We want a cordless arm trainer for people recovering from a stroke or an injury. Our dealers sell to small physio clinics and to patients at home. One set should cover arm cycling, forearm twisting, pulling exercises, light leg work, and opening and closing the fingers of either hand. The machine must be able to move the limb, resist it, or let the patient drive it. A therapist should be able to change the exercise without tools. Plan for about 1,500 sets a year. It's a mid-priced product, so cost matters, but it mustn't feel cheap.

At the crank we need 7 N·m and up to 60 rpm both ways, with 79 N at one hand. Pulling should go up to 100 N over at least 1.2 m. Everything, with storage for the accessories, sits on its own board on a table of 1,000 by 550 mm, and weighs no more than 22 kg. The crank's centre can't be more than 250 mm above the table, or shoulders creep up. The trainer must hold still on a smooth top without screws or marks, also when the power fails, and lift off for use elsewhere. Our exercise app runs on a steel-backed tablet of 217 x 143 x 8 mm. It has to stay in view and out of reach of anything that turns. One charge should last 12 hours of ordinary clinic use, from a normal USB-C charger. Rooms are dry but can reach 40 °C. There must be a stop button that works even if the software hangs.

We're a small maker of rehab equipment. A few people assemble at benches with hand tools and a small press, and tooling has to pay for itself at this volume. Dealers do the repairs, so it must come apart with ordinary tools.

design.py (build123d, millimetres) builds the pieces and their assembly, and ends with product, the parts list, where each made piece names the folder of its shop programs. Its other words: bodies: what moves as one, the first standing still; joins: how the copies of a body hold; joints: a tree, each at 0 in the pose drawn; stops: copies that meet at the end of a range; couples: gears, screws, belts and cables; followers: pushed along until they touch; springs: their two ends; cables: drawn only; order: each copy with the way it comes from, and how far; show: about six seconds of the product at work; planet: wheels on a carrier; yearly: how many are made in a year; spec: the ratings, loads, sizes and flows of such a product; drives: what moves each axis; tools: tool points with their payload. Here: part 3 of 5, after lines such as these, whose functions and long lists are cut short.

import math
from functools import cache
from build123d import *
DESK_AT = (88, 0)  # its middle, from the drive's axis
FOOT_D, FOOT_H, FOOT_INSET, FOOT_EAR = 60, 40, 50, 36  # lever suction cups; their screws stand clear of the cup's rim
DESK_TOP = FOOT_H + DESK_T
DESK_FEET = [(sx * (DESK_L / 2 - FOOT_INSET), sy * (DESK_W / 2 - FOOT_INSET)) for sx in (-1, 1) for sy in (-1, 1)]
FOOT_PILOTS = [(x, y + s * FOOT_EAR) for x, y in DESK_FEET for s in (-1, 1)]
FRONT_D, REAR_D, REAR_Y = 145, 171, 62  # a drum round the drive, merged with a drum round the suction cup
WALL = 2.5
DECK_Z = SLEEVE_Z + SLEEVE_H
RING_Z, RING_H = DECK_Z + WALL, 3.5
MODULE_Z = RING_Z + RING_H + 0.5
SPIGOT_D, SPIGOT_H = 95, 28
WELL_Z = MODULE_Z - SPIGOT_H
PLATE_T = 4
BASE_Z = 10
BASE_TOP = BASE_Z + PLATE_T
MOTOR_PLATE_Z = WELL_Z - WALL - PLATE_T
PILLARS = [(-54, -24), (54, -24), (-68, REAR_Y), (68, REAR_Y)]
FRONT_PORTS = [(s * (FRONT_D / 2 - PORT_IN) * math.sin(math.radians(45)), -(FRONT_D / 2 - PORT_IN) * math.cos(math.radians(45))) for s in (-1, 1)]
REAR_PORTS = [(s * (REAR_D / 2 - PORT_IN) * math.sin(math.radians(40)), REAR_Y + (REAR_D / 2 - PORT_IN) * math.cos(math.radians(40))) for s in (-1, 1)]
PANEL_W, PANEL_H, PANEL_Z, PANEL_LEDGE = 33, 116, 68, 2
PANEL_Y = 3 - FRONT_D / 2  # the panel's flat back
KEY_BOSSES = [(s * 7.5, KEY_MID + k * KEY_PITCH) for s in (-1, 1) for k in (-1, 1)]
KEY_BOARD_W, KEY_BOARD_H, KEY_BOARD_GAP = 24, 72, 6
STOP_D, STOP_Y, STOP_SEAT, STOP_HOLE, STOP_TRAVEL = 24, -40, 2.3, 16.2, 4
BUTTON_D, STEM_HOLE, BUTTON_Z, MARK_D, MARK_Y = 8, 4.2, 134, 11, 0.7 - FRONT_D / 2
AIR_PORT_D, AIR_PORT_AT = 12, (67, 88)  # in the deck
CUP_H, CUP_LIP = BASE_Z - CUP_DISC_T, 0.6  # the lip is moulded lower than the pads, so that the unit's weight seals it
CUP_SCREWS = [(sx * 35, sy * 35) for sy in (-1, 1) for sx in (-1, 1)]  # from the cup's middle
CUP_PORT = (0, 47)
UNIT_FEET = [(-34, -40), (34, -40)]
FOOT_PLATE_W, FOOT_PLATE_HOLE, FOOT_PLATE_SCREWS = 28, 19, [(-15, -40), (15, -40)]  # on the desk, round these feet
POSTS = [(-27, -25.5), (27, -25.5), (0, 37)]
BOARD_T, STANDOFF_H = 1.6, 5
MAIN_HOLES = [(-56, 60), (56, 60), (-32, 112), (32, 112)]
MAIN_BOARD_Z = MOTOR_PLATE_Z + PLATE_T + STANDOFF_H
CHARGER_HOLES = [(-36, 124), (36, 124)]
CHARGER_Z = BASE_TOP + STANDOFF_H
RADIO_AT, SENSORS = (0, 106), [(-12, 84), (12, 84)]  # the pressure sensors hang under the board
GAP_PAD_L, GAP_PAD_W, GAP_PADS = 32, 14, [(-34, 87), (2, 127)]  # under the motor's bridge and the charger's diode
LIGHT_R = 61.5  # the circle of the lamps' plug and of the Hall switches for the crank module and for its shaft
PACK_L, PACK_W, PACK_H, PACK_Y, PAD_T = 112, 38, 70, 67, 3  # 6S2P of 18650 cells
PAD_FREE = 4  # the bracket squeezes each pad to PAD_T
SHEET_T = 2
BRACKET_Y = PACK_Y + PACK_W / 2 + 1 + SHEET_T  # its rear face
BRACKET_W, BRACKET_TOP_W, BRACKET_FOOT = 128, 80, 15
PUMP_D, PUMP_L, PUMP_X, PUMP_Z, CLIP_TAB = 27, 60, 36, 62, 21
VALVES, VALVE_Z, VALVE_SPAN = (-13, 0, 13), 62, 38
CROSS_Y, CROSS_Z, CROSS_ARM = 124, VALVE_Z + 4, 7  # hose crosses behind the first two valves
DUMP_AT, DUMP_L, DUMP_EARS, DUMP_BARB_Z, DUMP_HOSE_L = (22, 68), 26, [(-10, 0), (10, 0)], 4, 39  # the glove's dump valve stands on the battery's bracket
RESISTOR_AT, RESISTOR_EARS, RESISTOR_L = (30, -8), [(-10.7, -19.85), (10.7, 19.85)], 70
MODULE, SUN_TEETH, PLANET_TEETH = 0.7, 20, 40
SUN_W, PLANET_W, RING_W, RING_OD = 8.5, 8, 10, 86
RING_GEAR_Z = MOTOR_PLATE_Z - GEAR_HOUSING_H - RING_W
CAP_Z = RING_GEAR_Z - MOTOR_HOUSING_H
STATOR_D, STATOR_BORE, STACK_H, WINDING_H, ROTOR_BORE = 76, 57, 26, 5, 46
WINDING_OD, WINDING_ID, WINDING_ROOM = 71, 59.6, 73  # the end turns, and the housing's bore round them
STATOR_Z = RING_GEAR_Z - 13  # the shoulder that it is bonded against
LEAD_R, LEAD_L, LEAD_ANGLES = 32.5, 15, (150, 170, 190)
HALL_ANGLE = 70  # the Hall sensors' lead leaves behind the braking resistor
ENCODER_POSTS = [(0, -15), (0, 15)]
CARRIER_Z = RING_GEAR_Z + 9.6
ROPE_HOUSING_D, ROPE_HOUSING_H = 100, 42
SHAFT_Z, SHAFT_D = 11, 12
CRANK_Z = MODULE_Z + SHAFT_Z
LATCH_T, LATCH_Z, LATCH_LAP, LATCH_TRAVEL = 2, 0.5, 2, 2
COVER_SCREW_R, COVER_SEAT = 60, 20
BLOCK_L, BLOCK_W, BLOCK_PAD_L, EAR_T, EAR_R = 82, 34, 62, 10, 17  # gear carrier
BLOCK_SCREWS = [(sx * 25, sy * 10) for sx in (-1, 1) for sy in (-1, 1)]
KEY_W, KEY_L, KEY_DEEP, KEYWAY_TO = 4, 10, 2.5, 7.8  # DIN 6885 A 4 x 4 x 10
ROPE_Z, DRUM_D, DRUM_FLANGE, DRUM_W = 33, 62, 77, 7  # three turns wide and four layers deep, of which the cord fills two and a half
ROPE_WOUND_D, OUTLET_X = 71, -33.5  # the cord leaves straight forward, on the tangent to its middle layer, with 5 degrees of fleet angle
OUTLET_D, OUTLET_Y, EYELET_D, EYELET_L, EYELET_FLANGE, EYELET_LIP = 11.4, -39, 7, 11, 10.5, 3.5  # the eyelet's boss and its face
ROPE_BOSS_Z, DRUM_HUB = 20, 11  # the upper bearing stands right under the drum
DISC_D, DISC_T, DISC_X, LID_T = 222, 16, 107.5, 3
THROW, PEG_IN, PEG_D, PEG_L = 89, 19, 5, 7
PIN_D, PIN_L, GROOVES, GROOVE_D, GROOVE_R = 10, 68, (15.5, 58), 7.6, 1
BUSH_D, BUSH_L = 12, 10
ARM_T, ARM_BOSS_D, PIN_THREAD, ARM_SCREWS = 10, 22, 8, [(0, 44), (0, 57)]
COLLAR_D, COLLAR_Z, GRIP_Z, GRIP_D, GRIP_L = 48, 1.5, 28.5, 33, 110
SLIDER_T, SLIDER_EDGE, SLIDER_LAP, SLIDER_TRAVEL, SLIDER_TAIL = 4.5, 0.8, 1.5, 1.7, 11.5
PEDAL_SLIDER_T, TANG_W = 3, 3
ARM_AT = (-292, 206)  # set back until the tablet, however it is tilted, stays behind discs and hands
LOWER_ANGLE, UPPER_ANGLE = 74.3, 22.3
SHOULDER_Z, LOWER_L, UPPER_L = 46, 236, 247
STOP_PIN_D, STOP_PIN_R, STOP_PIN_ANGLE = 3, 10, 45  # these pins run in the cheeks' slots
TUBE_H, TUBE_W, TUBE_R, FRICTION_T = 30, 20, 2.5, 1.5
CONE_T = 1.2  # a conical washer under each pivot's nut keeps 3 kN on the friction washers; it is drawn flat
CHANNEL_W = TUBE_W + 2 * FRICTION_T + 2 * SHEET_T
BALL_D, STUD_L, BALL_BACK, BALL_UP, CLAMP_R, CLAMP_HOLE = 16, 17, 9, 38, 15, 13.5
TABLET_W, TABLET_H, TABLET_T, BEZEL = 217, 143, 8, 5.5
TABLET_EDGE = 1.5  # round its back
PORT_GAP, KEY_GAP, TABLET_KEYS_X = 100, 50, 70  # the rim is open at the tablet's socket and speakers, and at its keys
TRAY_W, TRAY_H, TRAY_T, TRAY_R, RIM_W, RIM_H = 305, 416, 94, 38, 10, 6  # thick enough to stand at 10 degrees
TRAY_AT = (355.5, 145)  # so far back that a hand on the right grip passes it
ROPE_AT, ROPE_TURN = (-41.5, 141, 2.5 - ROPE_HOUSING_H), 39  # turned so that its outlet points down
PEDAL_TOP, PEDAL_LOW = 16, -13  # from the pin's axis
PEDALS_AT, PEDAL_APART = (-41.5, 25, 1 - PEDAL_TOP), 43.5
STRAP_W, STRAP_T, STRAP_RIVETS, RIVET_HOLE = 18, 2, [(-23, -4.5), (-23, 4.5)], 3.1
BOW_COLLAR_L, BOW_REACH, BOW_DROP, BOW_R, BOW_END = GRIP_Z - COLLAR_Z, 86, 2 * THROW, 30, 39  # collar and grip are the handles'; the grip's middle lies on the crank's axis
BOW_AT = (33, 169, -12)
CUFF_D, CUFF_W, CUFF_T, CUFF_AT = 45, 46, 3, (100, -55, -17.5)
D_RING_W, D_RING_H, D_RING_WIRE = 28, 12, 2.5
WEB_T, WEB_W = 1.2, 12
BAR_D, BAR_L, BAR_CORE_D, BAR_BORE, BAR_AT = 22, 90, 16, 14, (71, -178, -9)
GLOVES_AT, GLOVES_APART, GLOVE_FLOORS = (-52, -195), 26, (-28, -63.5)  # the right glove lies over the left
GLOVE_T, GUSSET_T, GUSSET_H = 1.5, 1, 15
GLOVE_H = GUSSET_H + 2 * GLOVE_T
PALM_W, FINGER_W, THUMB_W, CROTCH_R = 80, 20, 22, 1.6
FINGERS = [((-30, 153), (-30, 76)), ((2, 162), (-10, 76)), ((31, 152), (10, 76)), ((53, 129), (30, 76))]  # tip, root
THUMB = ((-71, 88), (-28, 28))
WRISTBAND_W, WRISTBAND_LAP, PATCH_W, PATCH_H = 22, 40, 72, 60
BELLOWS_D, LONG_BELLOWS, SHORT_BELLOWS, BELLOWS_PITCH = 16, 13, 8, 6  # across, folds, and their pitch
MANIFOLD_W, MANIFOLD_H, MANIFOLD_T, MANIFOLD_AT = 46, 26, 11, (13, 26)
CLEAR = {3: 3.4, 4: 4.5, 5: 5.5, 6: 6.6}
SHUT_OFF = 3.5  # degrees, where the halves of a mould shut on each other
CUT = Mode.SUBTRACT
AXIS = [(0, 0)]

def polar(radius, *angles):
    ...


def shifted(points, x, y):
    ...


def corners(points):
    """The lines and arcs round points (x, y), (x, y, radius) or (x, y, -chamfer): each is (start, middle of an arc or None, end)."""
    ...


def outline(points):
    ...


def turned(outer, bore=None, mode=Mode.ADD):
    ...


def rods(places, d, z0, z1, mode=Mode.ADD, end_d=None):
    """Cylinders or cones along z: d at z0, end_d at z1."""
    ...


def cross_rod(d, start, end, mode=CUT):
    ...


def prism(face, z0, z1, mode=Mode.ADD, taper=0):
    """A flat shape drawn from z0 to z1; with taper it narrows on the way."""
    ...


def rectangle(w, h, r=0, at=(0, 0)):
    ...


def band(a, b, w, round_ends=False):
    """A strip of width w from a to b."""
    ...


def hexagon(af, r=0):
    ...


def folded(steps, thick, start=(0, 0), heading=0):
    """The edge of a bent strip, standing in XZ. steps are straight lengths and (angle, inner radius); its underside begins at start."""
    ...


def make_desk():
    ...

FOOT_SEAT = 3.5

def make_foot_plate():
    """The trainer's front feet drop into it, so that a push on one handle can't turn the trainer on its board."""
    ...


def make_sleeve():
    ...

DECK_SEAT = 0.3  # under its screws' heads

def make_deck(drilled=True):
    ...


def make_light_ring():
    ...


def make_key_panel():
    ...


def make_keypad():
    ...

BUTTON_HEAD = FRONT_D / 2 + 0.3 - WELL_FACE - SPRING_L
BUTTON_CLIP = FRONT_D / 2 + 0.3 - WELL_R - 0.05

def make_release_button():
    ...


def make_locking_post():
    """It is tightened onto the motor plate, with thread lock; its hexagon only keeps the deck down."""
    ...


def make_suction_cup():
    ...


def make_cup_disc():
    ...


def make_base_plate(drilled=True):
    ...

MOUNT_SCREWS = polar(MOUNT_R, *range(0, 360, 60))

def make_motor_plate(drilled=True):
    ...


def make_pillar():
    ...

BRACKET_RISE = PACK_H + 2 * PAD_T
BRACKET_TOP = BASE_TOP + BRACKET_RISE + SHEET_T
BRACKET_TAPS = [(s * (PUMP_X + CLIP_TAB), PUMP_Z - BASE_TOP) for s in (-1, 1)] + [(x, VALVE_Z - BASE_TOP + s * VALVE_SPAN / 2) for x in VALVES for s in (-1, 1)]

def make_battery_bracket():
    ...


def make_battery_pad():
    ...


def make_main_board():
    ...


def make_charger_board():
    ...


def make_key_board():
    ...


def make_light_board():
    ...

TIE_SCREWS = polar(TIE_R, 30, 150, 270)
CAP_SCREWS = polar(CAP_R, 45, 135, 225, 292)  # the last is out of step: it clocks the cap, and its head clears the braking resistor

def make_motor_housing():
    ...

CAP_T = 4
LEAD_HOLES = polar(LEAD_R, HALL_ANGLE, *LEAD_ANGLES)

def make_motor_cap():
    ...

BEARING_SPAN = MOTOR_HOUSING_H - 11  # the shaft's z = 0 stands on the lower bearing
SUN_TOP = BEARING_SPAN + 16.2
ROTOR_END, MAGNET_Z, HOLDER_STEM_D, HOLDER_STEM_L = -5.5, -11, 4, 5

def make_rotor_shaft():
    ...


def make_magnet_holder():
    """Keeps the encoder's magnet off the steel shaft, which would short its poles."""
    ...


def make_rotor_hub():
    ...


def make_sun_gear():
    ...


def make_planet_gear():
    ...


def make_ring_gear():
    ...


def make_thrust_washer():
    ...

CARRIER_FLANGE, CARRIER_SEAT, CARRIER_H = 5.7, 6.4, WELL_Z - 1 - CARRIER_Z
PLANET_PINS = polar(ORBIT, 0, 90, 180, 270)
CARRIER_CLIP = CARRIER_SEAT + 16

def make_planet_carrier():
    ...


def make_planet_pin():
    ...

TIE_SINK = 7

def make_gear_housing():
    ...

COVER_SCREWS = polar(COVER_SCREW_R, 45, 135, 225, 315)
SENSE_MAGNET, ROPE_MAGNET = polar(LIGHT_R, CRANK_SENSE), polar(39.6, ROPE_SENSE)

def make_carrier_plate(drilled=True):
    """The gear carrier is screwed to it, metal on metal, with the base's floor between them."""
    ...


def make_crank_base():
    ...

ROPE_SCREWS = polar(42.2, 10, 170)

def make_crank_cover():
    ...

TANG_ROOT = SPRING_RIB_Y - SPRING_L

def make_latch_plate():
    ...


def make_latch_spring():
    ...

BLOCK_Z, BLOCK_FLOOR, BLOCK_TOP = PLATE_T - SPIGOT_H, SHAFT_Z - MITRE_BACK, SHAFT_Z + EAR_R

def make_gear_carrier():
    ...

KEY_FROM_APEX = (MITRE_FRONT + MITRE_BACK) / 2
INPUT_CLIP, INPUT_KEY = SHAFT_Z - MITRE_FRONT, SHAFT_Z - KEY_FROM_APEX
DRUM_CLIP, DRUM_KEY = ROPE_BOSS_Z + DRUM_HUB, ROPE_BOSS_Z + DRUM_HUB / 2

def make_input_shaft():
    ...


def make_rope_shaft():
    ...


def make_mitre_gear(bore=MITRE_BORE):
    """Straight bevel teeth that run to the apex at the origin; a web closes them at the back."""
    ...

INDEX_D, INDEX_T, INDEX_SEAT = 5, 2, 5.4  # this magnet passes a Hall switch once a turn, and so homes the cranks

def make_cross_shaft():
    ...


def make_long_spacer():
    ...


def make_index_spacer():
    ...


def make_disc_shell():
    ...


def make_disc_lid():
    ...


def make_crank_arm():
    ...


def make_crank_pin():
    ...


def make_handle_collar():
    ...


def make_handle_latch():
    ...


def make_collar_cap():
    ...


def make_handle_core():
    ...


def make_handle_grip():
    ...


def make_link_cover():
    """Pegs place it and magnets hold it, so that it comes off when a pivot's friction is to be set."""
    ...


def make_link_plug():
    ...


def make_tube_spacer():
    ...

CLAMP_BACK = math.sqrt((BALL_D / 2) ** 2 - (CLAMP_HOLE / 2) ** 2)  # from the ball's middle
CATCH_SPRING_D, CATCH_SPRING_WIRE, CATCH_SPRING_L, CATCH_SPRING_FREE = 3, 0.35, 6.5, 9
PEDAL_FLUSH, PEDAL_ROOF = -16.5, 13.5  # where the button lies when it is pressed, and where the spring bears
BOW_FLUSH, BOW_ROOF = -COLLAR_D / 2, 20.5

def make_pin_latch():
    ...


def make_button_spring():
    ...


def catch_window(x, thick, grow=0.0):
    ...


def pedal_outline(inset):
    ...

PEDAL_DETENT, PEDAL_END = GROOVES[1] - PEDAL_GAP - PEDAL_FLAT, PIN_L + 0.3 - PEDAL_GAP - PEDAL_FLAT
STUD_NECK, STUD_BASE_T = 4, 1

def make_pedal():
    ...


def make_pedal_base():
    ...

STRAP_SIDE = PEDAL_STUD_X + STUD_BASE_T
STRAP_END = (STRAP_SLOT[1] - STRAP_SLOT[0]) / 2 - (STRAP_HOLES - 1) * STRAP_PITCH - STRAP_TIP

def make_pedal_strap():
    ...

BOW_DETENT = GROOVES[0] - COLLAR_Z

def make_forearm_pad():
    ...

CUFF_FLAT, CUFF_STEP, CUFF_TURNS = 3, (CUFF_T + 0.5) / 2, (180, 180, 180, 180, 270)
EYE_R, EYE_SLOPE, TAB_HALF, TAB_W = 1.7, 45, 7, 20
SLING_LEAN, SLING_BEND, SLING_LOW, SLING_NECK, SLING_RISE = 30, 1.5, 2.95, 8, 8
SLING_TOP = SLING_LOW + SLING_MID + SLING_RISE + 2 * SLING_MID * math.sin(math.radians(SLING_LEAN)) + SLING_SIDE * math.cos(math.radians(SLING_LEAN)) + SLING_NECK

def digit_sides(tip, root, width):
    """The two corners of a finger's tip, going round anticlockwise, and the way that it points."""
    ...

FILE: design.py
def meeting(a, a_way, b, b_way):
    point = a + a_way * (b - a).cross(b_way).Z / a_way.cross(b_way).Z
    return point.X, point.Y


def glove_points(crotch):
    """Anticlockwise, from the little finger's side of the wrist to the thumb's."""
    digits = [(*finger, FINGER_W) for finger in FINGERS[::-1]] + [(*THUMB, THUMB_W)]
    points, side = [(PALM_W / 2, 0)], (Vector(PALM_W / 2, 0), Vector(0, 1))
    for (tip, root, width), hollow in zip(digits, (10, crotch, crotch, crotch, 4)):
        right, left, way = digit_sides(tip, root, width)
        points += [(*meeting(*side, right, way), hollow), (right.X, right.Y, width / 2 - 1), (left.X, left.Y, width / 2 - 1)]
        side = (left, way)
    return points + [(*meeting(*side, Vector(-PALM_W / 2, 0), Vector(0, 1)), 6), (-PALM_W / 2, 0)]


def glove_outline(crotch=CROTCH_R):
    return outline(glove_points(crotch))


def make_glove_panel():
    """Back and palm are neoprene, which doesn't fray; they are sewn to the gusset edge to edge, with flatlock seams."""
    with BuildPart() as panel:
        prism(glove_outline(), -GLOVE_T / 2, GLOVE_T / 2)
    return panel.part


def gusset_steps():
    """The straights and bends of the strip that runs round the hand, inside the panels' edge; the wrist stays open."""
    steps = []
    for a, m, b in corners(glove_points(CROTCH_R))[:-1]:
        if m is None:
            steps.append((b - a).length)
        else:
            arc, left = Edge.make_three_point_arc(a, m, b), (m - a).cross(b - m).Z > 0
            angle = math.degrees(arc.length / arc.radius)
            steps.append((round(angle, 3), round(arc.radius - GUSSET_T, 3)) if left else (round(-angle, 3), round(arc.radius, 3)))
    return steps


def make_glove_gusset():
    with BuildPart() as gusset:
        extrude(folded(gusset_steps(), GUSSET_T, (PALM_W / 2, 0), 90), GUSSET_H / 2, both=True)
    return gusset.part


# The cuff is a patch on the back of the hand, with two arms that close under the wrist by hook and loop
WRISTBANDS = [[PALM_W / 2, (-90, GLOVE_T), GLOVE_H - 2 * GLOVE_T + lower, (-90, GLOVE_T), (PALM_W + WRISTBAND_LAP) / 2] for lower in (0.05, GLOVE_T + 0.1)]


def cuff_patch():
    return outline([(-PATCH_W / 2, 0), (PATCH_W / 2, 0), (PATCH_W / 2, PATCH_H, 8), (-PATCH_W / 2, PATCH_H, 8)])


def make_glove_cuff():
    with BuildPart() as cuff:
        prism(cuff_patch(), 0, GLOVE_T)
        for arm, angle in zip(WRISTBANDS, (0, 180)):
            extrude(Pos(0, WRISTBAND_W / 2) * Rot(0, 0, angle) * folded(arm, GLOVE_T), WRISTBAND_W / 2, both=True)
    return cuff.part


# Plasticised PVC, 85 Shore A, 25 MPa: at 100 kPa a fold lengthens by 3, a long bellows by 40; the pump can't give more, which holds a finger's thrust to 9 N.
BELLOWS_WALL, BELLOWS_NECK, BELLOWS_FLANK, CREST_R, ROOT_R = 0.7, 7, 20, 1.4, 0.7


def bellows_profile(folds, inset=0.0):
    """From the closed tip at z = 0 to the neck that the hose is solvent-bonded in."""
    sine, slope = math.sin(math.radians(BELLOWS_FLANK)), math.tan(math.radians(BELLOWS_FLANK))
    peak = BELLOWS_D - 2 * CREST_R + 2 * (CREST_R - inset) / sine  # where the flanks would meet
    crests = [1.5 + BELLOWS_PITCH * (k + 0.5) for k in range(folds)]
    waves = [p for z in crests for p in ((peak, z, CREST_R - inset), (peak - BELLOWS_PITCH / slope, z + BELLOWS_PITCH / 2, ROOT_R + inset))]
    tip, neck = 8 - 2 * inset, 4 - 2 * inset
    return [(tip, inset, 1 - inset), (tip, crests[0] - (peak - tip) / 2 * slope, ROOT_R + inset), *waves[:-1],
            (neck, crests[-1] + (peak - neck) / 2 * slope, ROOT_R + inset), (neck, BELLOWS_PITCH * folds + BELLOWS_NECK)]


def bellows(folds):
    with BuildPart() as body:
        turned(bellows_profile(folds))
        turned(bellows_profile(folds, BELLOWS_WALL), mode=CUT)
    return body.part


def make_long_bellows():
    return bellows(LONG_BELLOWS)


def make_short_bellows():
    return bellows(SHORT_BELLOWS)


HOSE_SLOT_W, HOSE_SLOT_H = 30.6, 6  # at its top
HOSE_SLOT_FOOT = HOSE_SLOT_W / 2 + HOSE_SLOT_H * math.tan(math.radians(SHUT_OFF))
HOSE_SLOT = [(-HOSE_SLOT_FOOT, 0), (HOSE_SLOT_FOOT, 0), (HOSE_SLOT_W / 2, HOSE_SLOT_H, 1), (-HOSE_SLOT_W / 2, HOSE_SLOT_H, 1)]


def make_manifold_cover():
    with BuildPart() as cover:
        prism(rectangle(MANIFOLD_W, MANIFOLD_H, 7), 0, MANIFOLD_T, taper=2)
        fillet(cover.edges().group_by(Axis.Z)[-1], 3.5)
        with BuildPart(mode=CUT) as room:
            prism(rectangle(MANIFOLD_W - 3.2, MANIFOLD_H - 3.2, 5.4), 0, MANIFOLD_T - 1.6, taper=2)
            fillet(room.edges().group_by(Axis.Z)[-1], 1.9)
        extrude(Plane.XZ * outline(HOSE_SLOT), MANIFOLD_H, both=True, mode=CUT)  # the hoses pass under its sides
    return cover.part


HOSE_COIL, HOSE_AT = (70, 86, 12), (75, -85)  # the gloves' hose lies in the tray's back
GLOVE_HOLLOW = [(50, 60), (56, 100), (28, 150)]  # half of the common hollow where the gloves cross


def make_tray():
    with BuildPart() as tray:
        prism(rectangle(TRAY_W, TRAY_H, TRAY_R), -TRAY_T, RIM_H)
        prism(rectangle(TRAY_W - 2 * RIM_W, TRAY_H - 2 * RIM_W, TRAY_R - RIM_W), 0, RIM_H, CUT)
        fillet(tray.edges().group_by(Axis.Z)[-1], 4)
        rods([HOSE_AT], HOSE_COIL[1] - 1, -TRAY_T, HOSE_COIL[2] + 1 - TRAY_T, CUT)
        x, y, z = ROPE_AT
        rods([(x, y)], ROPE_HOUSING_D - 2, z, 0, CUT)
        rods([(x, y)], SPIGOT_D + 0.5, z - SPIGOT_H - 0.5, z, CUT)
        rods([(x, y)], 34, z - SPIGOT_H - 7, z, CUT)
        prism(rectangle(18, 16, 3, (x, y - 51)), z + ROPE_Z - OUTLET_D / 2 - 0.5, 0, CUT)  # for the outlet
        prism(rectangle(13.5, 24, 3, (x + 1.3, y - 66)), z + ROPE_Z - 1.5, 0, CUT)  # the hook lies flat in this
        x, y, z = PEDALS_AT
        for side in (-1, 1):
            place = Pos(x + side * PEDAL_APART, y) * Rot(0, 0, 90 - side * 90)
            prism(place * pedal_outline(0.4), z + PEDAL_LOW, 0, CUT)
            prism(place * catch_window(PEDAL_DETENT, PEDAL_SLIDER_T, 3), z + PEDAL_FLUSH - SLIDER_TRAVEL - 1, 0, CUT)
            prism(place * rectangle(10, STRAP_W + 2, 2, (STRAP_SIDE + 1, 0)), z + STRAP_END - 1, 0, CUT)
        x, y, z = BOW_AT
        reach, drop, r = x + BOW_REACH, y - BOW_DROP, GRIP_D / 2 - 0.2
        prism(outline([(x + 5, y + r), (reach + r, y + r, BOW_R + r), (reach + r, drop - r, BOW_R + r), (x + BOW_END - 0.5, drop - r, 1), (x + BOW_END - 0.5, drop + r, 1),
                       (reach - r, drop + r, BOW_R - r), (reach - r, y - r, BOW_R - r), (x + 5, y - r)]), z - GRIP_D / 2, 0, CUT)
        prism(rectangle(BOW_COLLAR_L + 1.5, COLLAR_D + 1, 1, (x + BOW_COLLAR_L / 2, y)), z + BOW_FLUSH - SLIDER_TRAVEL - 1, 0, CUT)
        x, y, z = CUFF_AT
        prism(rectangle(CUFF_D - 0.6, CUFF_W - 0.4, 0.5, (x, y)), z - CUFF_D / 2, 0, CUT)
        prism(outline([(x + 15, y - 16), (x + 40, y - 16, 12), (x + 40, y + 16, 12), (x + 15, y + 16)]), z - TAB_HALF - 1, 0, CUT)
        x, y, z = BAR_AT
        prism(rectangle(BAR_L + 8, BAR_D - 0.4, 2, (x, y)), z - BAR_D / 2, 0, CUT)
        apex = (x, y + SLING_TOP - SLING_NECK)
        for side in (-1, 1):
            knee = (x + side * (BAR_L / 2 + 1.5), y + SLING_LOW + SLING_RISE + 3)
            for end in (apex, (knee[0], y)):
                prism(band(knee, end, 4.6, True), z - WEB_W / 2 - 1, 0, CUT)
        prism(band((x - 1, apex[1]), (x - 1, y + SLING_TOP + D_RING_H + 4), 8, True), z - D_RING_W / 2 - 1, 0, CUT)
        x, y = GLOVES_AT
        prism(outline(shifted(GLOVE_HOLLOW + [(-a, b) for a, b in GLOVE_HOLLOW[::-1]], x, y)), GLOVE_FLOORS[0], 0, CUT)
        for floor, hand in zip(GLOVE_FLOORS, (1, -1)):
            place = Pos(x + hand * GLOVES_APART, y) * Rot(0, 90 - hand * 90, 0)
            prism(place * offset(glove_outline(2 * CROTCH_R), -0.04, mode=Mode.PRIVATE), floor, 0, CUT)
            prism(place * rectangle(PALM_W + 4 * GLOVE_T + 1, WRISTBAND_W + 1, 1, (0, WRISTBAND_W / 2)), floor - 2 * GLOVE_T - 0.5, 0, CUT)
    return tray.part


# ================================================================ bought parts
def screw(kind, m, length):
    """ISO 4762 "cap", ISO 7380 "button", ISO 10642 "sunk", and "tapping" and "wood" screws."""
    with BuildPart() as part:
        point = [(0.25 * m, -length), (m, 0.9 * m - length)] if kind in ("tapping", "wood") else [(m, -length, -0.11 * m)]
        head = {"cap": [(m, 0), (1.5 * m + 1, 0), (1.5 * m + 1, m, -0.1 * m)],
                "button": [(m, 0), (min(1.9 * m, 10.5), 0), (min(1.9 * m, 10.5), 0.1 * m), (1.5 * m, 0.36 * m, 0.5 * m), (0.8 * m, 0.55 * m)],
                "sunk": [(m, -0.62 * m), (2.24 * m, 0)], "wood": [(m, -m / 2), (2 * m, 0)],
                "tapping": [(m, 0), (1.9 * m, 0), (1.9 * m, 0.83 * m, 0.45 * m)]}[kind]
        turned(point + head)
        top = head[-1][1]
        if kind in ("tapping", "wood"):
            for w, h in ((m, 0.22 * m), (0.22 * m, m)):
                prism(rectangle(w, h), top, top - 0.45 * m, CUT)
        else:
            prism(hexagon({3: 2.5, 4: 3, 5: 4, 6: 5}[m] if kind == "cap" else {3: 2, 4: 2.5, 5: 3, 6: 4}[m]), top, top - 0.4 * m, CUT)
    return part.part


def ring(bore, outside, thick, edge=0.0):
    """A washer, bush, spacer, bearing ring, magnet or dowel, standing on z = 0."""
    with BuildPart() as part:
        turned([(outside, 0, -edge), (outside, thick, -edge)], [(bore, 0), (bore, thick)] if bore else None)
    return part.part


def flanged_bush(bore, outside, flange, length, thick):
    with BuildPart() as bush:
        turned([(outside, -length, -0.3), (outside, 0), (flange, 0), (flange, thick)], [(bore, -length), (bore, thick)])
    return bush.part


def bearing(bore, outside, width):
    """Inner and outer ring of a sealed ball bearing."""
    race = bore + 0.32 * (outside - bore)
    return ring(bore, race, width), ring(race + 0.1, outside, width, 0.3)


def make_e_clip():
    with BuildPart() as clip:
        turned([(7, 0), (7, 0.6)], [(3.2, 0), (3.2, 0.6)])
        prism(rectangle(2.7, 7, at=(0, -3.5)), 0, 0.6, CUT)
    return clip.part


def circlip(groove_d, thick, back, lug, wide, gap, hole):
    """DIN 471, as it sits in its groove."""
    inner, across = groove_d / 2, (gap + wide) / 2
    with BuildPart() as clip:
        with BuildSketch() as flat:
            with Locations((0, 0.2 * back)):
                Circle(inner + 0.8 * back)
            with Locations((-across, -0.6 * inner), (across, -0.6 * inner)):
                Rectangle(wide, inner + lug, align=(Align.CENTER, Align.MAX))
            Circle(inner + lug, mode=Mode.INTERSECT)
            Circle(inner, mode=CUT)
            Rectangle(gap, inner + 2 * lug, align=(Align.CENTER, Align.MAX), mode=CUT)
            fillet(flat.vertices(), 0.15 * back)
            with Locations(*[(s * across, -math.sqrt((inner + lug - hole) ** 2 - across**2)) for s in (-1, 1)]):
                Circle(hole / 2, mode=CUT)
        extrude(amount=thick)
    return clip.part


def make_lock_nut():
    with BuildPart() as nut:
        prism(hexagon(8), 0, 4.7)
        rods(AXIS, 7.5, 4.7, 6.2, end_d=6.4)
        rods(AXIS, 5, 0, 6.2, CUT)
    return nut.part


def make_standoff():
    with BuildPart() as standoff:
        turned([(3, -6, -0.3), (3, -0.75), (2.35, -0.75), (2.35, 0), (6.49, 0, -0.44), (6.49, STANDOFF_H, -0.44)], [(0, -6), (0, 1.5), (3, 1.5), (3, STANDOFF_H)])
        prism(Rot(0, 0, 30) * hexagon(5.5), -6, STANDOFF_H, Mode.INTERSECT)
    return standoff.part


def make_board_screw():
    """Its z = 0 is the underside of its captive washer."""
    with BuildPart() as part:
        add(Pos(0, 0, 0.4) * screw("button", 3, 5))
        rods(AXIS, 6, 0, 0.4)
    return part.part


def make_key():
    with BuildPart() as key:
        prism(band((KEY_W / 2 - KEY_L / 2, 0), (KEY_L / 2 - KEY_W / 2, 0), KEY_W, True), 0, KEY_W)
    return key.part


def make_rivet():
    grip = STRAP_T + WALL
    with BuildPart() as rivet:
        turned([(5.2, -grip - 1.5, 1.3), (5.2, -grip), (3, -grip), (3, 0), (5.2, 0), (5.2, 1.5, 1.3)])
    return rivet.part


def make_stator_stack():
    """The stator's z = 0 is the face on the housing's shoulder; its leads leave at +z."""
    with BuildPart() as stack:
        turned([(STATOR_D, 0), (STATOR_D, STACK_H)], [(STATOR_BORE, 0), (STATOR_BORE, STACK_H)])
        with Locations((0, 0, STACK_H / 2)), PolarLocations(STATOR_BORE / 2, 18):
            Box(2.4, 1.2, STACK_H, mode=CUT)
    return stack.part


def make_stator_windings():
    with BuildPart() as windings:
        for z, way in ((0, -1), (STACK_H, 1)):
            turned([(WINDING_OD, z), (WINDING_OD, z + way * WINDING_H, -1.5)], [(WINDING_ID, z), (WINDING_ID, z + way * WINDING_H, -1.5)])
            with Locations((0, 0, z + way * WINDING_H)), PolarLocations(LEAD_R, 18):
                Box(8.2, 0.5 + STATOR_D / 150, 1.5 * WINDING_H, mode=CUT)
    return windings.part


def make_stator_leads():
    top = STACK_H + WINDING_H
    with BuildPart() as leads:
        rods(polar(LEAD_R, *[-a for a in LEAD_ANGLES]), 1.8, top, top + LEAD_L)
        with BuildPart():  # the Hall sensors and their board
            turned([(2 * LEAD_R + 4, top), (2 * LEAD_R + 4, top + 1.2)], [(STATOR_BORE + 0.8, top), (STATOR_BORE + 0.8, top + 1.2)])
            split(bisect_by=Plane.YZ)
            with Locations((0, 0, STACK_H + 0.2)), PolarLocations(STATOR_BORE / 2 + 0.65, 3, -12, 36):
                Box(1, 2.8, WINDING_H + 0.8, align=(Align.CENTER, Align.CENTER, Align.MIN))
            for k in range(-2, 3):
                prism(Rot(0, 0, -HALL_ANGLE) * rectangle(1.2, 1.2, at=(LEAD_R, 1.4 * k)), top, top + 2.5)
    return leads.part


def make_rotor_magnets():
    with BuildPart() as rotor:
        turned([(STATOR_BORE - 1.2, -2), (STATOR_BORE - 1.2, STACK_H + 2)], [(ROTOR_BORE, -2), (ROTOR_BORE, STACK_H + 2)])
        with Locations((0, 0, STACK_H / 2)), PolarLocations(STATOR_BORE / 2 - 0.6, 20):
            Box(5.39, 0.5, STACK_H + 4, mode=CUT)
    return rotor.part


def make_encoder():
    with BuildPart() as encoder:
        prism(rectangle(24, 38, 3), -BOARD_T, 0)
        prism(rectangle(5, 4.4), 0, 1)
        prism(rectangle(5, 10, at=(9, 0)), -BOARD_T, -BOARD_T - 4.5)
        rods(ENCODER_POSTS, 3.2, -BOARD_T, 0, CUT)
    return encoder.part


def make_battery():
    with BuildPart() as pack:
        rods([((k - 2.5) * 18.7, s * 9.7) for k in range(6) for s in (-1, 1)], 18.4, 1.5, PACK_H - 3.5)
        prism(rectangle(PACK_L, PACK_W, 9), 0, 1.5)
        prism(rectangle(PACK_L, PACK_W, 9), PACK_H - 3.5, PACK_H)  # holder and protection board
    return pack.part


PUMP_PORTS = [(-6, 0), (6, 0)]


def make_pump():
    with BuildPart() as pump:
        turned([(24.4, -PUMP_L / 2, 1), (24.4, -8), (PUMP_D, -8), (PUMP_D, PUMP_L / 2 - 6, 1.5)])
        rods(PUMP_PORTS, 3.5, PUMP_L / 2 - 6, PUMP_L / 2)
    return pump.part


def make_pump_clip():
    r = PUMP_D / 2 + 1.5
    with BuildPart() as clip:
        rods(AXIS, 2 * r, -6, 6)
        prism(outline([(0, -r), (CLIP_TAB + 5, -r), (CLIP_TAB + 5, 2 - r), (0, 2 - r)]), -6, 6)
        rods(AXIS, PUMP_D, -6, 6, CUT)
        cross_rod(CLEAR[3], (CLIP_TAB, -r - 1, 0), (CLIP_TAB, 3 - r, 0))
    return clip.part


def make_valve():
    """It lies on z = 0. The barb at y = 11 is its common port: at rest it is open to the vent in the coil's end, and under power to the other barb."""
    with BuildPart() as valve:
        prism(rectangle(9, VALVE_SPAN + 8, 2), 0, 2)
        prism(rectangle(12, 30, 1), 0, 13)
        rods([(0, 4), (0, 11)], 3, 13, 17)
        rods([(0, -VALVE_SPAN / 2), (0, VALVE_SPAN / 2)], CLEAR[3], 0, 2, CUT)
        cross_rod(2, (0, -15, 7.5), (0, -11, 7.5))
    return valve.part


def make_dump_valve():
    """At rest its barb is open to the vent at the other end."""
    with BuildPart() as valve:
        prism(rectangle(28, 9, 2), 0, 2)
        prism(rectangle(12, DUMP_L, 1), 0, 13)
        cross_rod(3, (0, 0, DUMP_BARB_Z), (0, DUMP_L / 2 + 4, DUMP_BARB_Z), Mode.ADD)
        cross_rod(2, (0, -DUMP_L / 2, 7.5), (0, 4 - DUMP_L / 2, 7.5))
        rods(DUMP_EARS, CLEAR[3], 0, 2, CUT)
    return valve.part


def make_resistor():
    with BuildPart() as resistor:
        prism(rectangle(14.2, 49, 1), 0, 14.8)
        for x, y in RESISTOR_EARS:
            prism(rectangle(9, 8, 2, (x - math.copysign(1, x), y)), 0, 2)
        rods(RESISTOR_EARS, 3.2, 0, 2, CUT)
        cross_rod(2, (0, -RESISTOR_L / 2, 7), (0, RESISTOR_L / 2, 7), Mode.ADD)
    return resistor.part


def make_hose_barb():
    with BuildPart() as barb:
        prism(hexagon(8), 0, 4)
        turned([(5, -4), (5, 0), (3, 0), (3, 8), (3.8, 8), (2.8, 13)])
        rods(AXIS, 2, -4, 13, CUT)
    return barb.part


def make_hose_cross():
    with BuildPart() as cross:
        cross_rod(3, (0, -CROSS_ARM, 0), (0, CROSS_ARM, 0), Mode.ADD)
        rods(AXIS, 2.9, -CROSS_ARM, CROSS_ARM)
    return cross.part


def make_hose_tee():
    with BuildPart() as tee:
        cross_rod(2.9, (-CROSS_ARM, 0, 0), (CROSS_ARM, 0, 0), Mode.ADD)
        cross_rod(3, (0, -CROSS_ARM, 0), (0, 0, 0), Mode.ADD)
    return tee.part


def make_air_port():
    with BuildPart() as port:
        turned([(3, -13), (3, -8), (AIR_PORT_D, -8), (AIR_PORT_D, 0), (16, 0), (16, 4, 1)], [(1.8, -13), (1.8, -5), (7, -5), (7, 4)])
    return port.part


def panel_nut(thread, af):
    with BuildPart() as nut:
        prism(hexagon(af), -3, 0)
        rods(AXIS, thread, -3, 0, CUT)
    return nut.part


def make_desk_foot():
    """A suction cup; its lever swings level and draws the cup's middle up."""
    with BuildPart() as foot:
        turned([(FOOT_D, 0), (FOOT_D, 1.5), (46, 9), (46, FOOT_H)])
        turned([(FOOT_D - 6, 0), (20, 3)], mode=CUT)
        prism(band((0, -FOOT_EAR), (0, FOOT_EAR), 14, True), FOOT_H - FOOT_SEAT, FOOT_H)
        prism(band((0, 0), (40, 0), 12, True), 16, 22)
        rods([(0, -FOOT_EAR), (0, FOOT_EAR)], 4.6, FOOT_H - FOOT_SEAT, FOOT_H, CUT)
    return foot.part


def make_unit_foot():
    with BuildPart() as foot:
        turned([(17, -BASE_Z, 1), (20, 0)], [(9, -BASE_Z), (9, -2.8), (4.3, -2.8), (4.3, 0)])
    return foot.part


STOP_TABS = [(-4, -3), (-4, 3), (4, 3), (4, -3)]  # the lower pair is the second contact
STOP_DEEP, STOP_TAB_L = 19.5, 5  # a short body, from its seat to the ends of its tabs


def make_stop_body():
    back = STOP_TAB_L - STOP_DEEP
    with BuildPart() as body:
        turned([(15.6, back), (15.6, -10), (16, -10), (16, 0), (20, 0), (20, 3, 1)], [(0, back), (0, -3), (13.3, -3), (13.3, 3)])
        for tab in STOP_TABS:
            prism(rectangle(0.6, 2.8, at=tab), -STOP_DEEP, back)
    return body.part


def make_stop_head():
    with BuildPart() as head:
        turned([(13, 1), (13, 3 + STOP_TRAVEL), (STOP_D, 3 + STOP_TRAVEL, 1), (STOP_D, 13, 2.5), (6, 14.5)])
    return head.part

def make_gap_pad():
    with BuildPart() as pad:
        prism(rectangle(GAP_PAD_L, GAP_PAD_W), -STANDOFF_H, 1)  # the board squeezes it by 1
    return pad.part


def make_antenna():
    with BuildPart() as antenna:
        prism(rectangle(36, 12, 1), -0.4, 0)
    return antenna.part


def make_tablet_case():
    with BuildPart() as case:
        prism(rectangle(TABLET_W, TABLET_H, 4.2), 0, TABLET_T)
        fillet(case.edges().group_by(Axis.Z)[0], TABLET_EDGE)
        prism(rectangle(TABLET_W - 2 * BEZEL + 2.4, TABLET_H - 2 * BEZEL + 2.4, 2), TABLET_T - 1, TABLET_T, CUT)
        side = Plane.YZ.offset(TABLET_W / 2)  # USB-C socket, speakers and keys
        for y, length, height, deep in ((0, 8.9, 3.2, 7), (-32, 22, 1.4, 1.5), (32, 22, 1.4, 1.5)):
            extrude(side * band((y - (length - height) / 2, TABLET_T / 2), (y + (length - height) / 2, TABLET_T / 2), height, True), deep, both=True, mode=CUT)
        for x, length in ((-9, 20), (14, 10)):
            prism(rectangle(length, 1.4, 0.4, (TABLET_KEYS_X + x, -TABLET_H / 2)), 3, 5)
    return case.part


def make_tablet_screen():
    with BuildPart() as screen:
        prism(rectangle(TABLET_W - 2 * BEZEL, TABLET_H - 2 * BEZEL, 1), TABLET_T - 1, TABLET_T)
    return screen.part


def make_strap_stud():
    """Its z = 0 lies on the pedal's rim."""
    head = STUD_BASE_T + STRAP_T + 0.4
    with BuildPart() as stud:
        turned([(7, -WALL - 1.7, 0.5), (7, -WALL - 0.15), (STUD_NECK - 0.1, -WALL - 0.15), (STUD_NECK - 0.1, 0), (8, 0), (8, STUD_BASE_T, -0.3), (STUD_NECK, STUD_BASE_T), (STUD_NECK, head),
                (5.8, head, 0.3), (5.8, head + 2.2, 1.6)])
    return stud.part


def make_eyelet():
    """A straight pull passes clear through it; a pull to the side runs over the trumpet of its mouth, and presses the flange onto its seat."""
    with BuildPart() as eyelet:
        turned([(EYELET_D, -EYELET_L, -0.3), (EYELET_D, 0), (EYELET_FLANGE, 0), (EYELET_FLANGE, EYELET_LIP, 0.2)], [(3, -EYELET_L, 1.5), (3, EYELET_LIP, EYELET_LIP)])
    return eyelet.part


def wire_loop(points, d):
    with BuildPart() as loop:
        path = outline(points).outer_wire()
        sweep(Face(Wire.make_circle(d / 2, Plane(path @ 0, z_dir=path % 0))), path)
    return loop.part


def make_d_ring():
    """Its straight bar lies along y."""
    half = (D_RING_W - D_RING_WIRE) / 2
    return wire_loop([(0, -half, 2), (D_RING_H, -half, D_RING_H - 2.5), (D_RING_H, half, D_RING_H - 2.5), (0, half, 2)], D_RING_WIRE)


def make_snap_hook():
    return wire_loop([(-2.6, 0, 2.4), (-6, -17, 4.3), (6, -17, 4.3), (2.6, 0, 2.4)], 3)


def make_manifold():
    with BuildPart() as manifold:
        prism(rectangle(26, 7, 2), 0, 6)
        for k in range(-2, 3):
            cross_rod(2, (5 * k, 0, 3), (5 * k, 7, 3), Mode.ADD)
        cross_rod(2.6, (0, 0, 3), (0, -7, 3), Mode.ADD)
    return manifold.part


def make_air_plug():
    with BuildPart() as plug:
        turned([(3, -5), (3, 0), (9, 0, 1), (9, 8, 1), (6.9, 8), (6.9, 14, -0.6)], [(1.8, -5), (1.8, 14)])
    return plug.part


# ================================================================ where everything stands
def at(frame, places, z, turn=Location()):
    return [frame * Pos(x, y, z) * turn for x, y in places]


def along(frame, *heights):
    return [frame * Pos(0, 0, z) for z in heights]


def aimed(origin, x_dir, z_dir):
    return Plane(origin, x_dir=x_dir, z_dir=z_dir).location


DOWN, FORWARD, BACKWARD, RIGHTWARD = Rot(180, 0, 0), Rot(90, 0, 0), Rot(-90, 0, 0), Rot(0, 90, 0)  # where a piece's z points
DESK, UNIT = Pos(*DESK_AT, FOOT_H), Pos(0, 0, DESK_TOP)
CUP, RING_GEAR_AT, CAP, CARRIER_AT = UNIT * Pos(0, REAR_Y), *along(UNIT, RING_GEAR_Z, CAP_Z, CARRIER_Z)
STATOR, ROTOR = UNIT * Pos(0, 0, STATOR_Z) * DOWN, CAP * Pos(0, 0, 4)
BRACKET_AT = UNIT * Pos(0, BRACKET_Y + BRACKET_FOOT, BASE_TOP) * Rot(0, 0, -90)
ON_BRACKET = UNIT * aimed((0, BRACKET_Y, 0), (-1, 0, 0), (0, 1, 0))
PUMP_Y = BRACKET_Y + PUMP_D / 2 + 1.5
PUMPS = [UNIT * Pos(s * PUMP_X, PUMP_Y, PUMP_Z) for s in (-1, 1)]
DUMP, TEE_Z = UNIT * Pos(*DUMP_AT, BRACKET_TOP), BRACKET_TOP + DUMP_BARB_Z
PANEL = UNIT * Pos(0, PANEL_Y, PANEL_Z) * FORWARD
STOP = PANEL * Pos(0, STOP_Y, STOP_SEAT)
RELEASE = UNIT * Pos(0, -FRONT_D / 2 - 0.3, BUTTON_Z) * FORWARD
AIR_PORT = UNIT * Pos(*AIR_PORT_AT, RING_Z)
TRAY = Pos(*TRAY_AT, DESK_TOP + TRAY_H / 2) * FORWARD
MODULES = CRANK_MODULE, ROPE_MODULE = UNIT * Pos(0, 0, MODULE_Z), TRAY * Pos(*ROPE_AT) * Rot(0, 0, ROPE_TURN)
INPUT_BEARINGS = along(CRANK_MODULE, -SPIGOT_H, BLOCK_FLOOR - 6) + along(ROPE_MODULE, -SPIGOT_H, ROPE_BOSS_Z - 6)
APEX = UNIT * Pos(0, 0, CRANK_Z)
CROSS = APEX * aimed((0, 0, 0), (0, 1, 0), (1, 0, 0))
CRANKS = [APEX * aimed((s * DISC_X, 0, 0), (0, 1, 0), (s, 0, 0)) for s in (1, -1)]  # right, left
HANDLES = [crank * Pos(0, THROW) for crank in CRANKS]
SPRINGS = ([module * Pos(0, TANG_ROOT, LATCH_Z + LATCH_T / 2) * BACKWARD for module in MODULES] + [RELEASE * Pos(0, 0, -BUTTON_HEAD) * DOWN]
           + [handle * Pos(SLIDER_TAIL, 0, GROOVES[0]) * RIGHTWARD for handle in HANDLES])
ARM_FOOT = Pos(*ARM_AT, DESK_TOP)
SHOULDER = ARM_FOOT * Pos(0, 0, SHOULDER_Z)
LOWER = SHOULDER * Rot(0, -LOWER_ANGLE, 0)
UPPER = LOWER * Pos(LOWER_L, 0) * Rot(0, LOWER_ANGLE - UPPER_ANGLE, 0)
LINK_COVERS = [LOWER * turn * Pos(0, 0, CHANNEL_W / 2) for turn in (FORWARD, BACKWARD)]
PIVOTS = [SHOULDER * FORWARD, UPPER * FORWARD]
WRIST = UPPER * Pos(UPPER_L, 0) * FORWARD
BALL = WRIST * Pos(0, 0, TUBE_W / 2 + STUD_L)
CRADLE = Pos(BALL.position) * FORWARD * Pos(0, -BALL_UP, BALL_BACK)
CLAMP = CRADLE * Pos(0, BALL_UP, -BALL_BACK - CLAMP_BACK)
PEDALS = [TRAY * Pos(*PEDALS_AT) * Rot(0, 0, a) * Pos(PEDAL_APART, 0) for a in (0, 180)]
BOW, CUFF, BAR = [TRAY * Pos(*place) for place in (BOW_AT, CUFF_AT, BAR_AT)]
CATCHES = [*[pedal * Pos(PEDAL_DETENT, 0) for pedal in PEDALS], BOW * Pos(BOW_DETENT, 0)]
BUTTON_SPRINGS = [catch * Pos(0, 0, roof - CATCH_SPRING_L) for catch, roof in zip(CATCHES, (PEDAL_ROOF, PEDAL_ROOF, BOW_ROOF))]
SLIDERS = [catch * aimed((0, 0, 0), (0, 0, 1), (1, 0, 0)) for catch in CATCHES]
TAB = CUFF * aimed((CUFF_D / 2 - 0.1, 0, -CUFF_STEP), (0, 0, 1), (1, 0, 0))
MOUTH = ROPE_MODULE * Pos(OUTLET_X, OUTLET_Y - EYELET_LIP, ROPE_Z)
HOOK = MOUTH * Pos(0, -1) * Rot(0, 0, -ROPE_TURN) * Pos(0, -4)
GLOVES = [(TRAY * Pos(GLOVES_AT[0] + hand * GLOVES_APART, GLOVES_AT[1], floor), hand) for floor, hand in zip(GLOVE_FLOORS, (1, -1))]
MANIFOLDS = [glove * Pos(hand * MANIFOLD_AT[0], MANIFOLD_AT[1], GLOVE_H + GLOVE_T) for glove, hand in GLOVES]
PLUGS = [glove * Pos(hand * -10, 6, GLOVE_H + GLOVE_T + 4.5) * Rot(0, -hand * 90, 0) for glove, hand in GLOVES]


def on_fingers(fingers):
    return [glove * aimed((hand * tip[0], tip[1], GLOVE_H + BELLOWS_D / 2 - 0.2), (0, 0, 1), (hand * (root[0] - tip[0]), root[1] - tip[1], 0))
            for glove, hand in GLOVES for tip, root in fingers]


LONG_FINGERS, SHORT_FINGERS = on_fingers(FINGERS[:3]), on_fingers([FINGERS[3], THUMB])

if __name__ == "__main__":
    button3x4, button3x6, button4x8, button4x10, button4x12 = [screw("button", m, length) for m, length in ((3, 4), (3, 6), (4, 8), (4, 10), (4, 12))]
    button5x10, button5x12, button5x25, button5x35, button6x12 = [screw("button", m, length) for m, length in ((5, 10), (5, 12), (5, 25), (5, 35), (6, 12))]
    cap3x10, cap4x30, sunk4x12, wood4x25 = screw("cap", 3, 10), screw("cap", 4, 30), screw("sunk", 4, 12), screw("wood", 4, 25)
    tap2x6, tap3x9, tap3x13, tap4x22 = [screw("tapping", m, length) for m, length in ((2.2, 6.5), (2.9, 9.5), (2.9, 13), (4.2, 22))]
    (inner688, outer688), (inner6807, outer6807), (inner6901, outer6901), (inner6001, outer6001) = [bearing(*size) for size in ((8, 16, 5), (35, 47, 7), (12, 24, 6), (12, 28, 8))]
    desk_foot, unit_foot, pillar, pad, standoff, pump, clip, valve = (make_desk_foot(), make_unit_foot(), make_pillar(), make_battery_pad(), make_standoff(), make_pump(),
                                                                      make_pump_clip(), make_valve())
    post, planet, planet_bush, planet_pin, spring, magnet = make_locking_post(), make_planet_gear(), ring(6, 8, 6), make_planet_pin(), make_latch_spring(), ring(0, 6, 3)
    input_clip, key, mitre, latch_plate, long_spacer = circlip(11.5, 1, 1.8, 3.3, 3.4, 3.3, 1.7), make_key(), make_mitre_gear(), make_latch_plate(), make_long_spacer()
    shell, lid, crank_arm, crank_pin, peg, end_washer = make_disc_shell(), make_disc_lid(), make_crank_arm(), make_crank_pin(), ring(0, PEG_D, LID_T + ARM_T + PEG_L, 0.5), ring(6.4, 18, 1.6)
    core, grip, collar, slider, collar_cap, bush = make_handle_core(), make_handle_grip(), make_handle_collar(), make_handle_latch(), make_collar_cap(), ring(PIN_D, BUSH_D, BUSH_L)
    friction, washer, nut, stop_pin = ring(5.3, 15, FRICTION_T), ring(5.3, 11, CONE_T), make_lock_nut(), ring(0, STOP_PIN_D, 28, 0.3)
    link_cover, tube_spacer, pedal, pedal_base, strap, rivet = make_link_cover(), make_tube_spacer(), make_pedal(), make_pedal_base(), make_pedal_strap(), make_rivet()
    stud, pin_latch, button_spring, gusset = make_strap_stud(), make_pin_latch(), make_button_spring(), make_glove_gusset()
    bow_pad, d_ring, glove_panel, glove_cuff, long_bellows, short_bellows = make_forearm_pad(), make_d_ring(), make_glove_panel(), make_glove_cuff(), make_long_bellows(), make_short_bellows()
    manifold, manifold_cover, plug, cable_bush, hose_cross = make_manifold(), make_manifold_cover(), make_air_plug(), flanged_bush(3, 5.4, 7, 4.2, 0.8), make_hose_cross()
    gap_pad, link_plug, cover_magnet, valve_hose, board_screw = make_gap_pad(), make_link_plug(), ring(0, 10, 3), ring(2.5, 4, 19), make_board_screw()
    assembly = Compound(children=[
        DESK * make_desk(),  # Desk-1
        *[DESK * Pos(x, y, -FOOT_H) * Rot(0, 0, 0 if x > 0 else 180) * desk_foot for x, y in DESK_FEET],  # Desk foot
        *[place * tap4x22 for place in at(DESK, FOOT_PILOTS, -FOOT_SEAT, DOWN)],  # Desk foot screw
        UNIT * make_foot_plate(),  # Foot plate-1
        *[place * wood4x25 for place in at(UNIT, FOOT_PLATE_SCREWS, PLATE_T)],  # Foot plate screw
        CUP * make_suction_cup(),  # Suction cup-1
        CUP * Pos(0, 0, CUP_H) * make_cup_disc(),  # Cup disc-1
        CUP * Pos(*CUP_PORT, BASE_Z) * make_hose_barb(),  # Hose barb-1
        UNIT * Pos(0, 0, BASE_Z) * make_base_plate(),  # Base plate-1
        *[place * button4x8 for place in at(CUP, CUP_SCREWS[:2], BASE_TOP)],  # Cup screw
        *[place * button4x10 for place in at(CUP, CUP_SCREWS[2:], BASE_TOP + SHEET_T)],  # Bracket screw
        *[place * unit_foot for place in at(UNIT, UNIT_FEET, BASE_Z)],  # Unit foot
        *[place * button4x8 for place in at(UNIT, UNIT_FEET, BASE_Z - 2.8, DOWN)],  # Unit foot screw
        *[place * pillar for place in at(UNIT, PILLARS, BASE_TOP)],  # Pillar
        *[place * button5x12 for place in at(UNIT, PILLARS, BASE_Z, DOWN) + at(UNIT, PILLARS, MOTOR_PLATE_Z + PLATE_T)],  # Pillar screw with thread lock
        *[place * pad for place in along(UNIT * Pos(0, PACK_Y, BASE_TOP), 0, BRACKET_RISE - PAD_FREE)],  # Battery pad
        UNIT * Pos(0, PACK_Y, BASE_TOP + PAD_T) * make_battery(),  # Battery-1
        BRACKET_AT * make_battery_bracket(),  # Battery bracket-1
        *[place * pump for place in PUMPS],  # Air pump
        *[place * Rot(0, a, 0) * clip for place, a in zip(PUMPS, (180, 0))],  # Pump clip
        *[place * valve for place in at(ON_BRACKET, [(-x, VALVE_Z) for x in VALVES], 0)],  # Air valve
        *[place * button3x4 for place in at(ON_BRACKET, [(x, z + BASE_TOP) for x, z in BRACKET_TAPS], 2) + at(DUMP, DUMP_EARS, 2)],  # Air part screw
        DUMP * make_dump_valve(),  # Dump valve-1
        DUMP * Pos(0, DUMP_L / 2 + 0.5, DUMP_BARB_Z) * BACKWARD * ring(2.5, 4, DUMP_HOSE_L),  # Dump hose-1
        UNIT * Pos(DUMP_AT[0], CROSS_Y, TEE_Z) * make_hose_tee(),  # Hose tee-1
        *[place * hose_cross for place in at(UNIT, [(x, CROSS_Y) for x in VALVES[:2]], CROSS_Z)],  # Hose cross
        *[place * valve_hose for place in at(UNIT, [(x, BRACKET_Y + 13.5) for x in VALVES[:2]], CROSS_Z, BACKWARD)],  # Valve hose
        UNIT * Pos(*RESISTOR_AT, BASE_TOP) * make_resistor(),  # Braking resistor-1
        *[place * button3x6 for place in at(UNIT * Pos(*RESISTOR_AT), RESISTOR_EARS, BASE_TOP + 2)],  # Resistor screw
        UNIT * Pos(0, 0, CHARGER_Z) * make_charger_board(),  # Charger board-1
        UNIT * Pos(0, 0, MAIN_BOARD_Z) * make_main_board(),  # Main board-1
        *[place * standoff for place in at(UNIT, CHARGER_HOLES, BASE_TOP) + at(UNIT, MAIN_HOLES, MAIN_BOARD_Z - STANDOFF_H) + at(CAP, ENCODER_POSTS, -CAP_T, DOWN)],  # Standoff
        *[place * board_screw for place in at(UNIT, CHARGER_HOLES, CHARGER_Z + BOARD_T) + at(UNIT, MAIN_HOLES, MAIN_BOARD_Z + BOARD_T) + at(CAP, ENCODER_POSTS, -CAP_T - STANDOFF_H - BOARD_T, DOWN)],  # Board screw
        *[UNIT * Pos(*place, z) * gap_pad for place, z in zip(GAP_PADS, (MAIN_BOARD_Z, CHARGER_Z))],  # Thermal pad
        UNIT * Pos(0, 0, MOTOR_PLATE_Z) * make_motor_plate(),  # Motor plate-1
        *[place * sunk4x12 for place in at(UNIT, MOUNT_SCREWS, MOTOR_PLATE_Z + PLATE_T)],  # Drive screw
        RING_GEAR_AT * make_motor_housing(),  # Motor housing-1
        STATOR * make_stator_stack(),  # Stator-1
        STATOR * make_stator_windings(),  # Stator windings-1
        STATOR * make_stator_leads(),  # Stator leads-1
        ROTOR * make_rotor_shaft(),  # Rotor shaft-1
        ROTOR * Pos(0, 0, 3) * make_rotor_hub(),  # Rotor hub-1
        STATOR * make_rotor_magnets(),  # Rotor-1
        *[place * inner688 for place in along(ROTOR, -5, BEARING_SPAN)],  # Rotor bearing inner
        *[place * outer688 for place in along(ROTOR, -5, BEARING_SPAN)],  # Rotor bearing outer
        ROTOR * Pos(0, 0, -5.5) * ring(12.2, 15.8, 0.5),  # Bearing wave washer-1
        ROTOR * make_magnet_holder(),  # Magnet holder-1
        ROTOR * Pos(0, 0, MAGNET_Z) * magnet,  # Encoder magnet-1
        CAP * make_motor_cap(),  # Motor cap-1
        *[place * cable_bush for place in at(CAP, LEAD_HOLES, -CAP_T, DOWN)],  # Cable bush
        *[place * cap3x10 for place in at(CAP, CAP_SCREWS, -CAP_T, DOWN)],  # Motor cap screw
        CAP * Pos(0, 0, -CAP_T - STANDOFF_H) * make_encoder(),  # Encoder-1
        ROTOR * Pos(0, 0, SUN_TOP - SUN_W) * make_sun_gear(),  # Sun gear-1
        RING_GEAR_AT * make_ring_gear(),  # Ring gear-1
        RING_GEAR_AT * make_thrust_washer(),  # Thrust washer-1
        *[place * planet for place in at(RING_GEAR_AT, PLANET_PINS, 1.2, Rot(0, 0, 180 / PLANET_TEETH))],  # Planet gear
        *[place * planet_bush for place in at(RING_GEAR_AT, PLANET_PINS, 2.2)],  # Planet bush
        *[place * planet_pin for place in at(CARRIER_AT, PLANET_PINS, 0)],  # Planet pin
        CARRIER_AT * make_planet_carrier(),  # Planet carrier-1
        *[place * inner6807 for place in along(CARRIER_AT, CARRIER_SEAT, CARRIER_CLIP - 7)],  # Output bearing inner
        *[place * outer6807 for place in along(CARRIER_AT, CARRIER_SEAT, CARRIER_CLIP - 7)],  # Output bearing outer
        CARRIER_AT * Pos(0, 0, CARRIER_CLIP + 0.1) * circlip(33, 1.5, 3.9, 5.6, 5, 5, 2.5),  # Output circlip-1
        RING_GEAR_AT * Pos(0, 0, RING_W) * make_gear_housing(),  # Gear housing-1
        *[place * cap4x30 for place in at(UNIT, TIE_SCREWS, MOTOR_PLATE_Z - TIE_SINK)],  # Tie screw
        UNIT * make_sleeve(),  # Sleeve-1
        *[place * button4x12 for place in at(UNIT, FRONT_PORTS + REAR_PORTS, BASE_Z, DOWN)],  # Sleeve screw
        PANEL * make_key_panel(),  # Key panel-1
        PANEL * make_keypad(),  # Keypad-1
        PANEL * Pos(0, 0, -KEY_BOARD_GAP - BOARD_T) * make_key_board(),  # Key board-1
        *[place * tap2x6 for place in at(PANEL, KEY_BOSSES, -KEY_BOARD_GAP - BOARD_T, DOWN)],  # Key board screw
        STOP * make_stop_body(),  # Stop switch-1
        STOP * make_stop_head(),  # Stop button-1
        STOP * Pos(0, 0, -STOP_SEAT) * panel_nut(16, 19),  # Stop switch nut-1
        UNIT * Pos(0, 0, DECK_Z) * make_deck(),  # Deck-1
        *[place * button4x12 for place in at(UNIT, REAR_PORTS, DECK_Z + DECK_SEAT)],  # Deck screw
        AIR_PORT * make_air_port(),  # Glove socket-1
        AIR_PORT * Pos(0, 0, -WALL) * Rot(0, 0, 50) * panel_nut(AIR_PORT_D, 15),  # Glove socket nut-1
        UNIT * Pos(0, RADIO_AT[1], DECK_Z) * make_antenna(),  # Antenna-1
        UNIT * Pos(0, 0, RING_Z) * make_light_board(),  # Light board-1
        UNIT * Pos(0, 0, RING_Z) * make_light_ring(),  # Light ring-1
        *[place * post for place in at(UNIT, POSTS, WELL_Z)],  # Locking post
        RELEASE * make_release_button(),  # Release button-1
        RELEASE * Pos(0, 0, -BUTTON_CLIP - 0.6) * make_e_clip(),  # Button clip-1
        *[place * spring for place in SPRINGS],  # Latch spring
        CRANK_MODULE * make_crank_base(),  # Crank module base-1
        CRANK_MODULE * make_crank_cover(),  # Crank module cover-1
        *[place * tap3x13 for module, screws in zip(MODULES, (COVER_SCREWS, ROPE_SCREWS)) for place in at(module, screws, COVER_SEAT - WALL, DOWN)],  # Cover screw
        CRANK_MODULE * Pos(*SENSE_MAGNET[0], 1) * magnet,  # Module magnet-1
        CRANK_MODULE * make_gear_carrier(),  # Gear carrier-1
        CRANK_MODULE * Pos(0, 0, -SPIGOT_H) * make_carrier_plate(),  # Carrier plate-1
        *[place * sunk4x12 for place in at(CRANK_MODULE, BLOCK_SCREWS, -SPIGOT_H, DOWN)],  # Gear carrier screw with thread lock
        *[module * Pos(0, 0, LATCH_Z) * latch_plate for module in MODULES],  # Latch plate
        CRANK_MODULE * make_input_shaft(),  # Input shaft-1

        ROPE_MODULE * make_rope_shaft(),  # Rope shaft-1
        *[place * inner6901 for place in INPUT_BEARINGS],  # Input bearing inner
        *[place * outer6901 for place in INPUT_BEARINGS],  # Input bearing outer
        *[module * Pos(0, 0, z) * input_clip for module, z in zip(MODULES, (INPUT_CLIP, DRUM_CLIP))],  # Input circlip
        *[place * Pos(SHAFT_D / 2 - KEY_DEEP, 0, z) * RIGHTWARD * key for place, z in zip((*MODULES, CROSS), (INPUT_KEY, DRUM_KEY, KEY_FROM_APEX))],  # Key
        *[place * mitre for place in (APEX * DOWN, CROSS)],  # Mitre gear
        CROSS * make_cross_shaft(),  # Cross shaft-1
        *[place * inner6001 for place in along(CROSS, BLOCK_L / 2 - 8, -BLOCK_L / 2)],  # Cross bearing inner
        *[place * outer6001 for place in along(CROSS, BLOCK_L / 2 - 8, -BLOCK_L / 2)],  # Cross bearing outer
        CROSS * Pos(0, 0, BLOCK_L / 2) * make_index_spacer(),  # Index spacer-1
        CROSS * Pos(INDEX_SEAT, 0, LIGHT_R) * RIGHTWARD * ring(0, INDEX_D, INDEX_T, 0.15),  # Index magnet-1
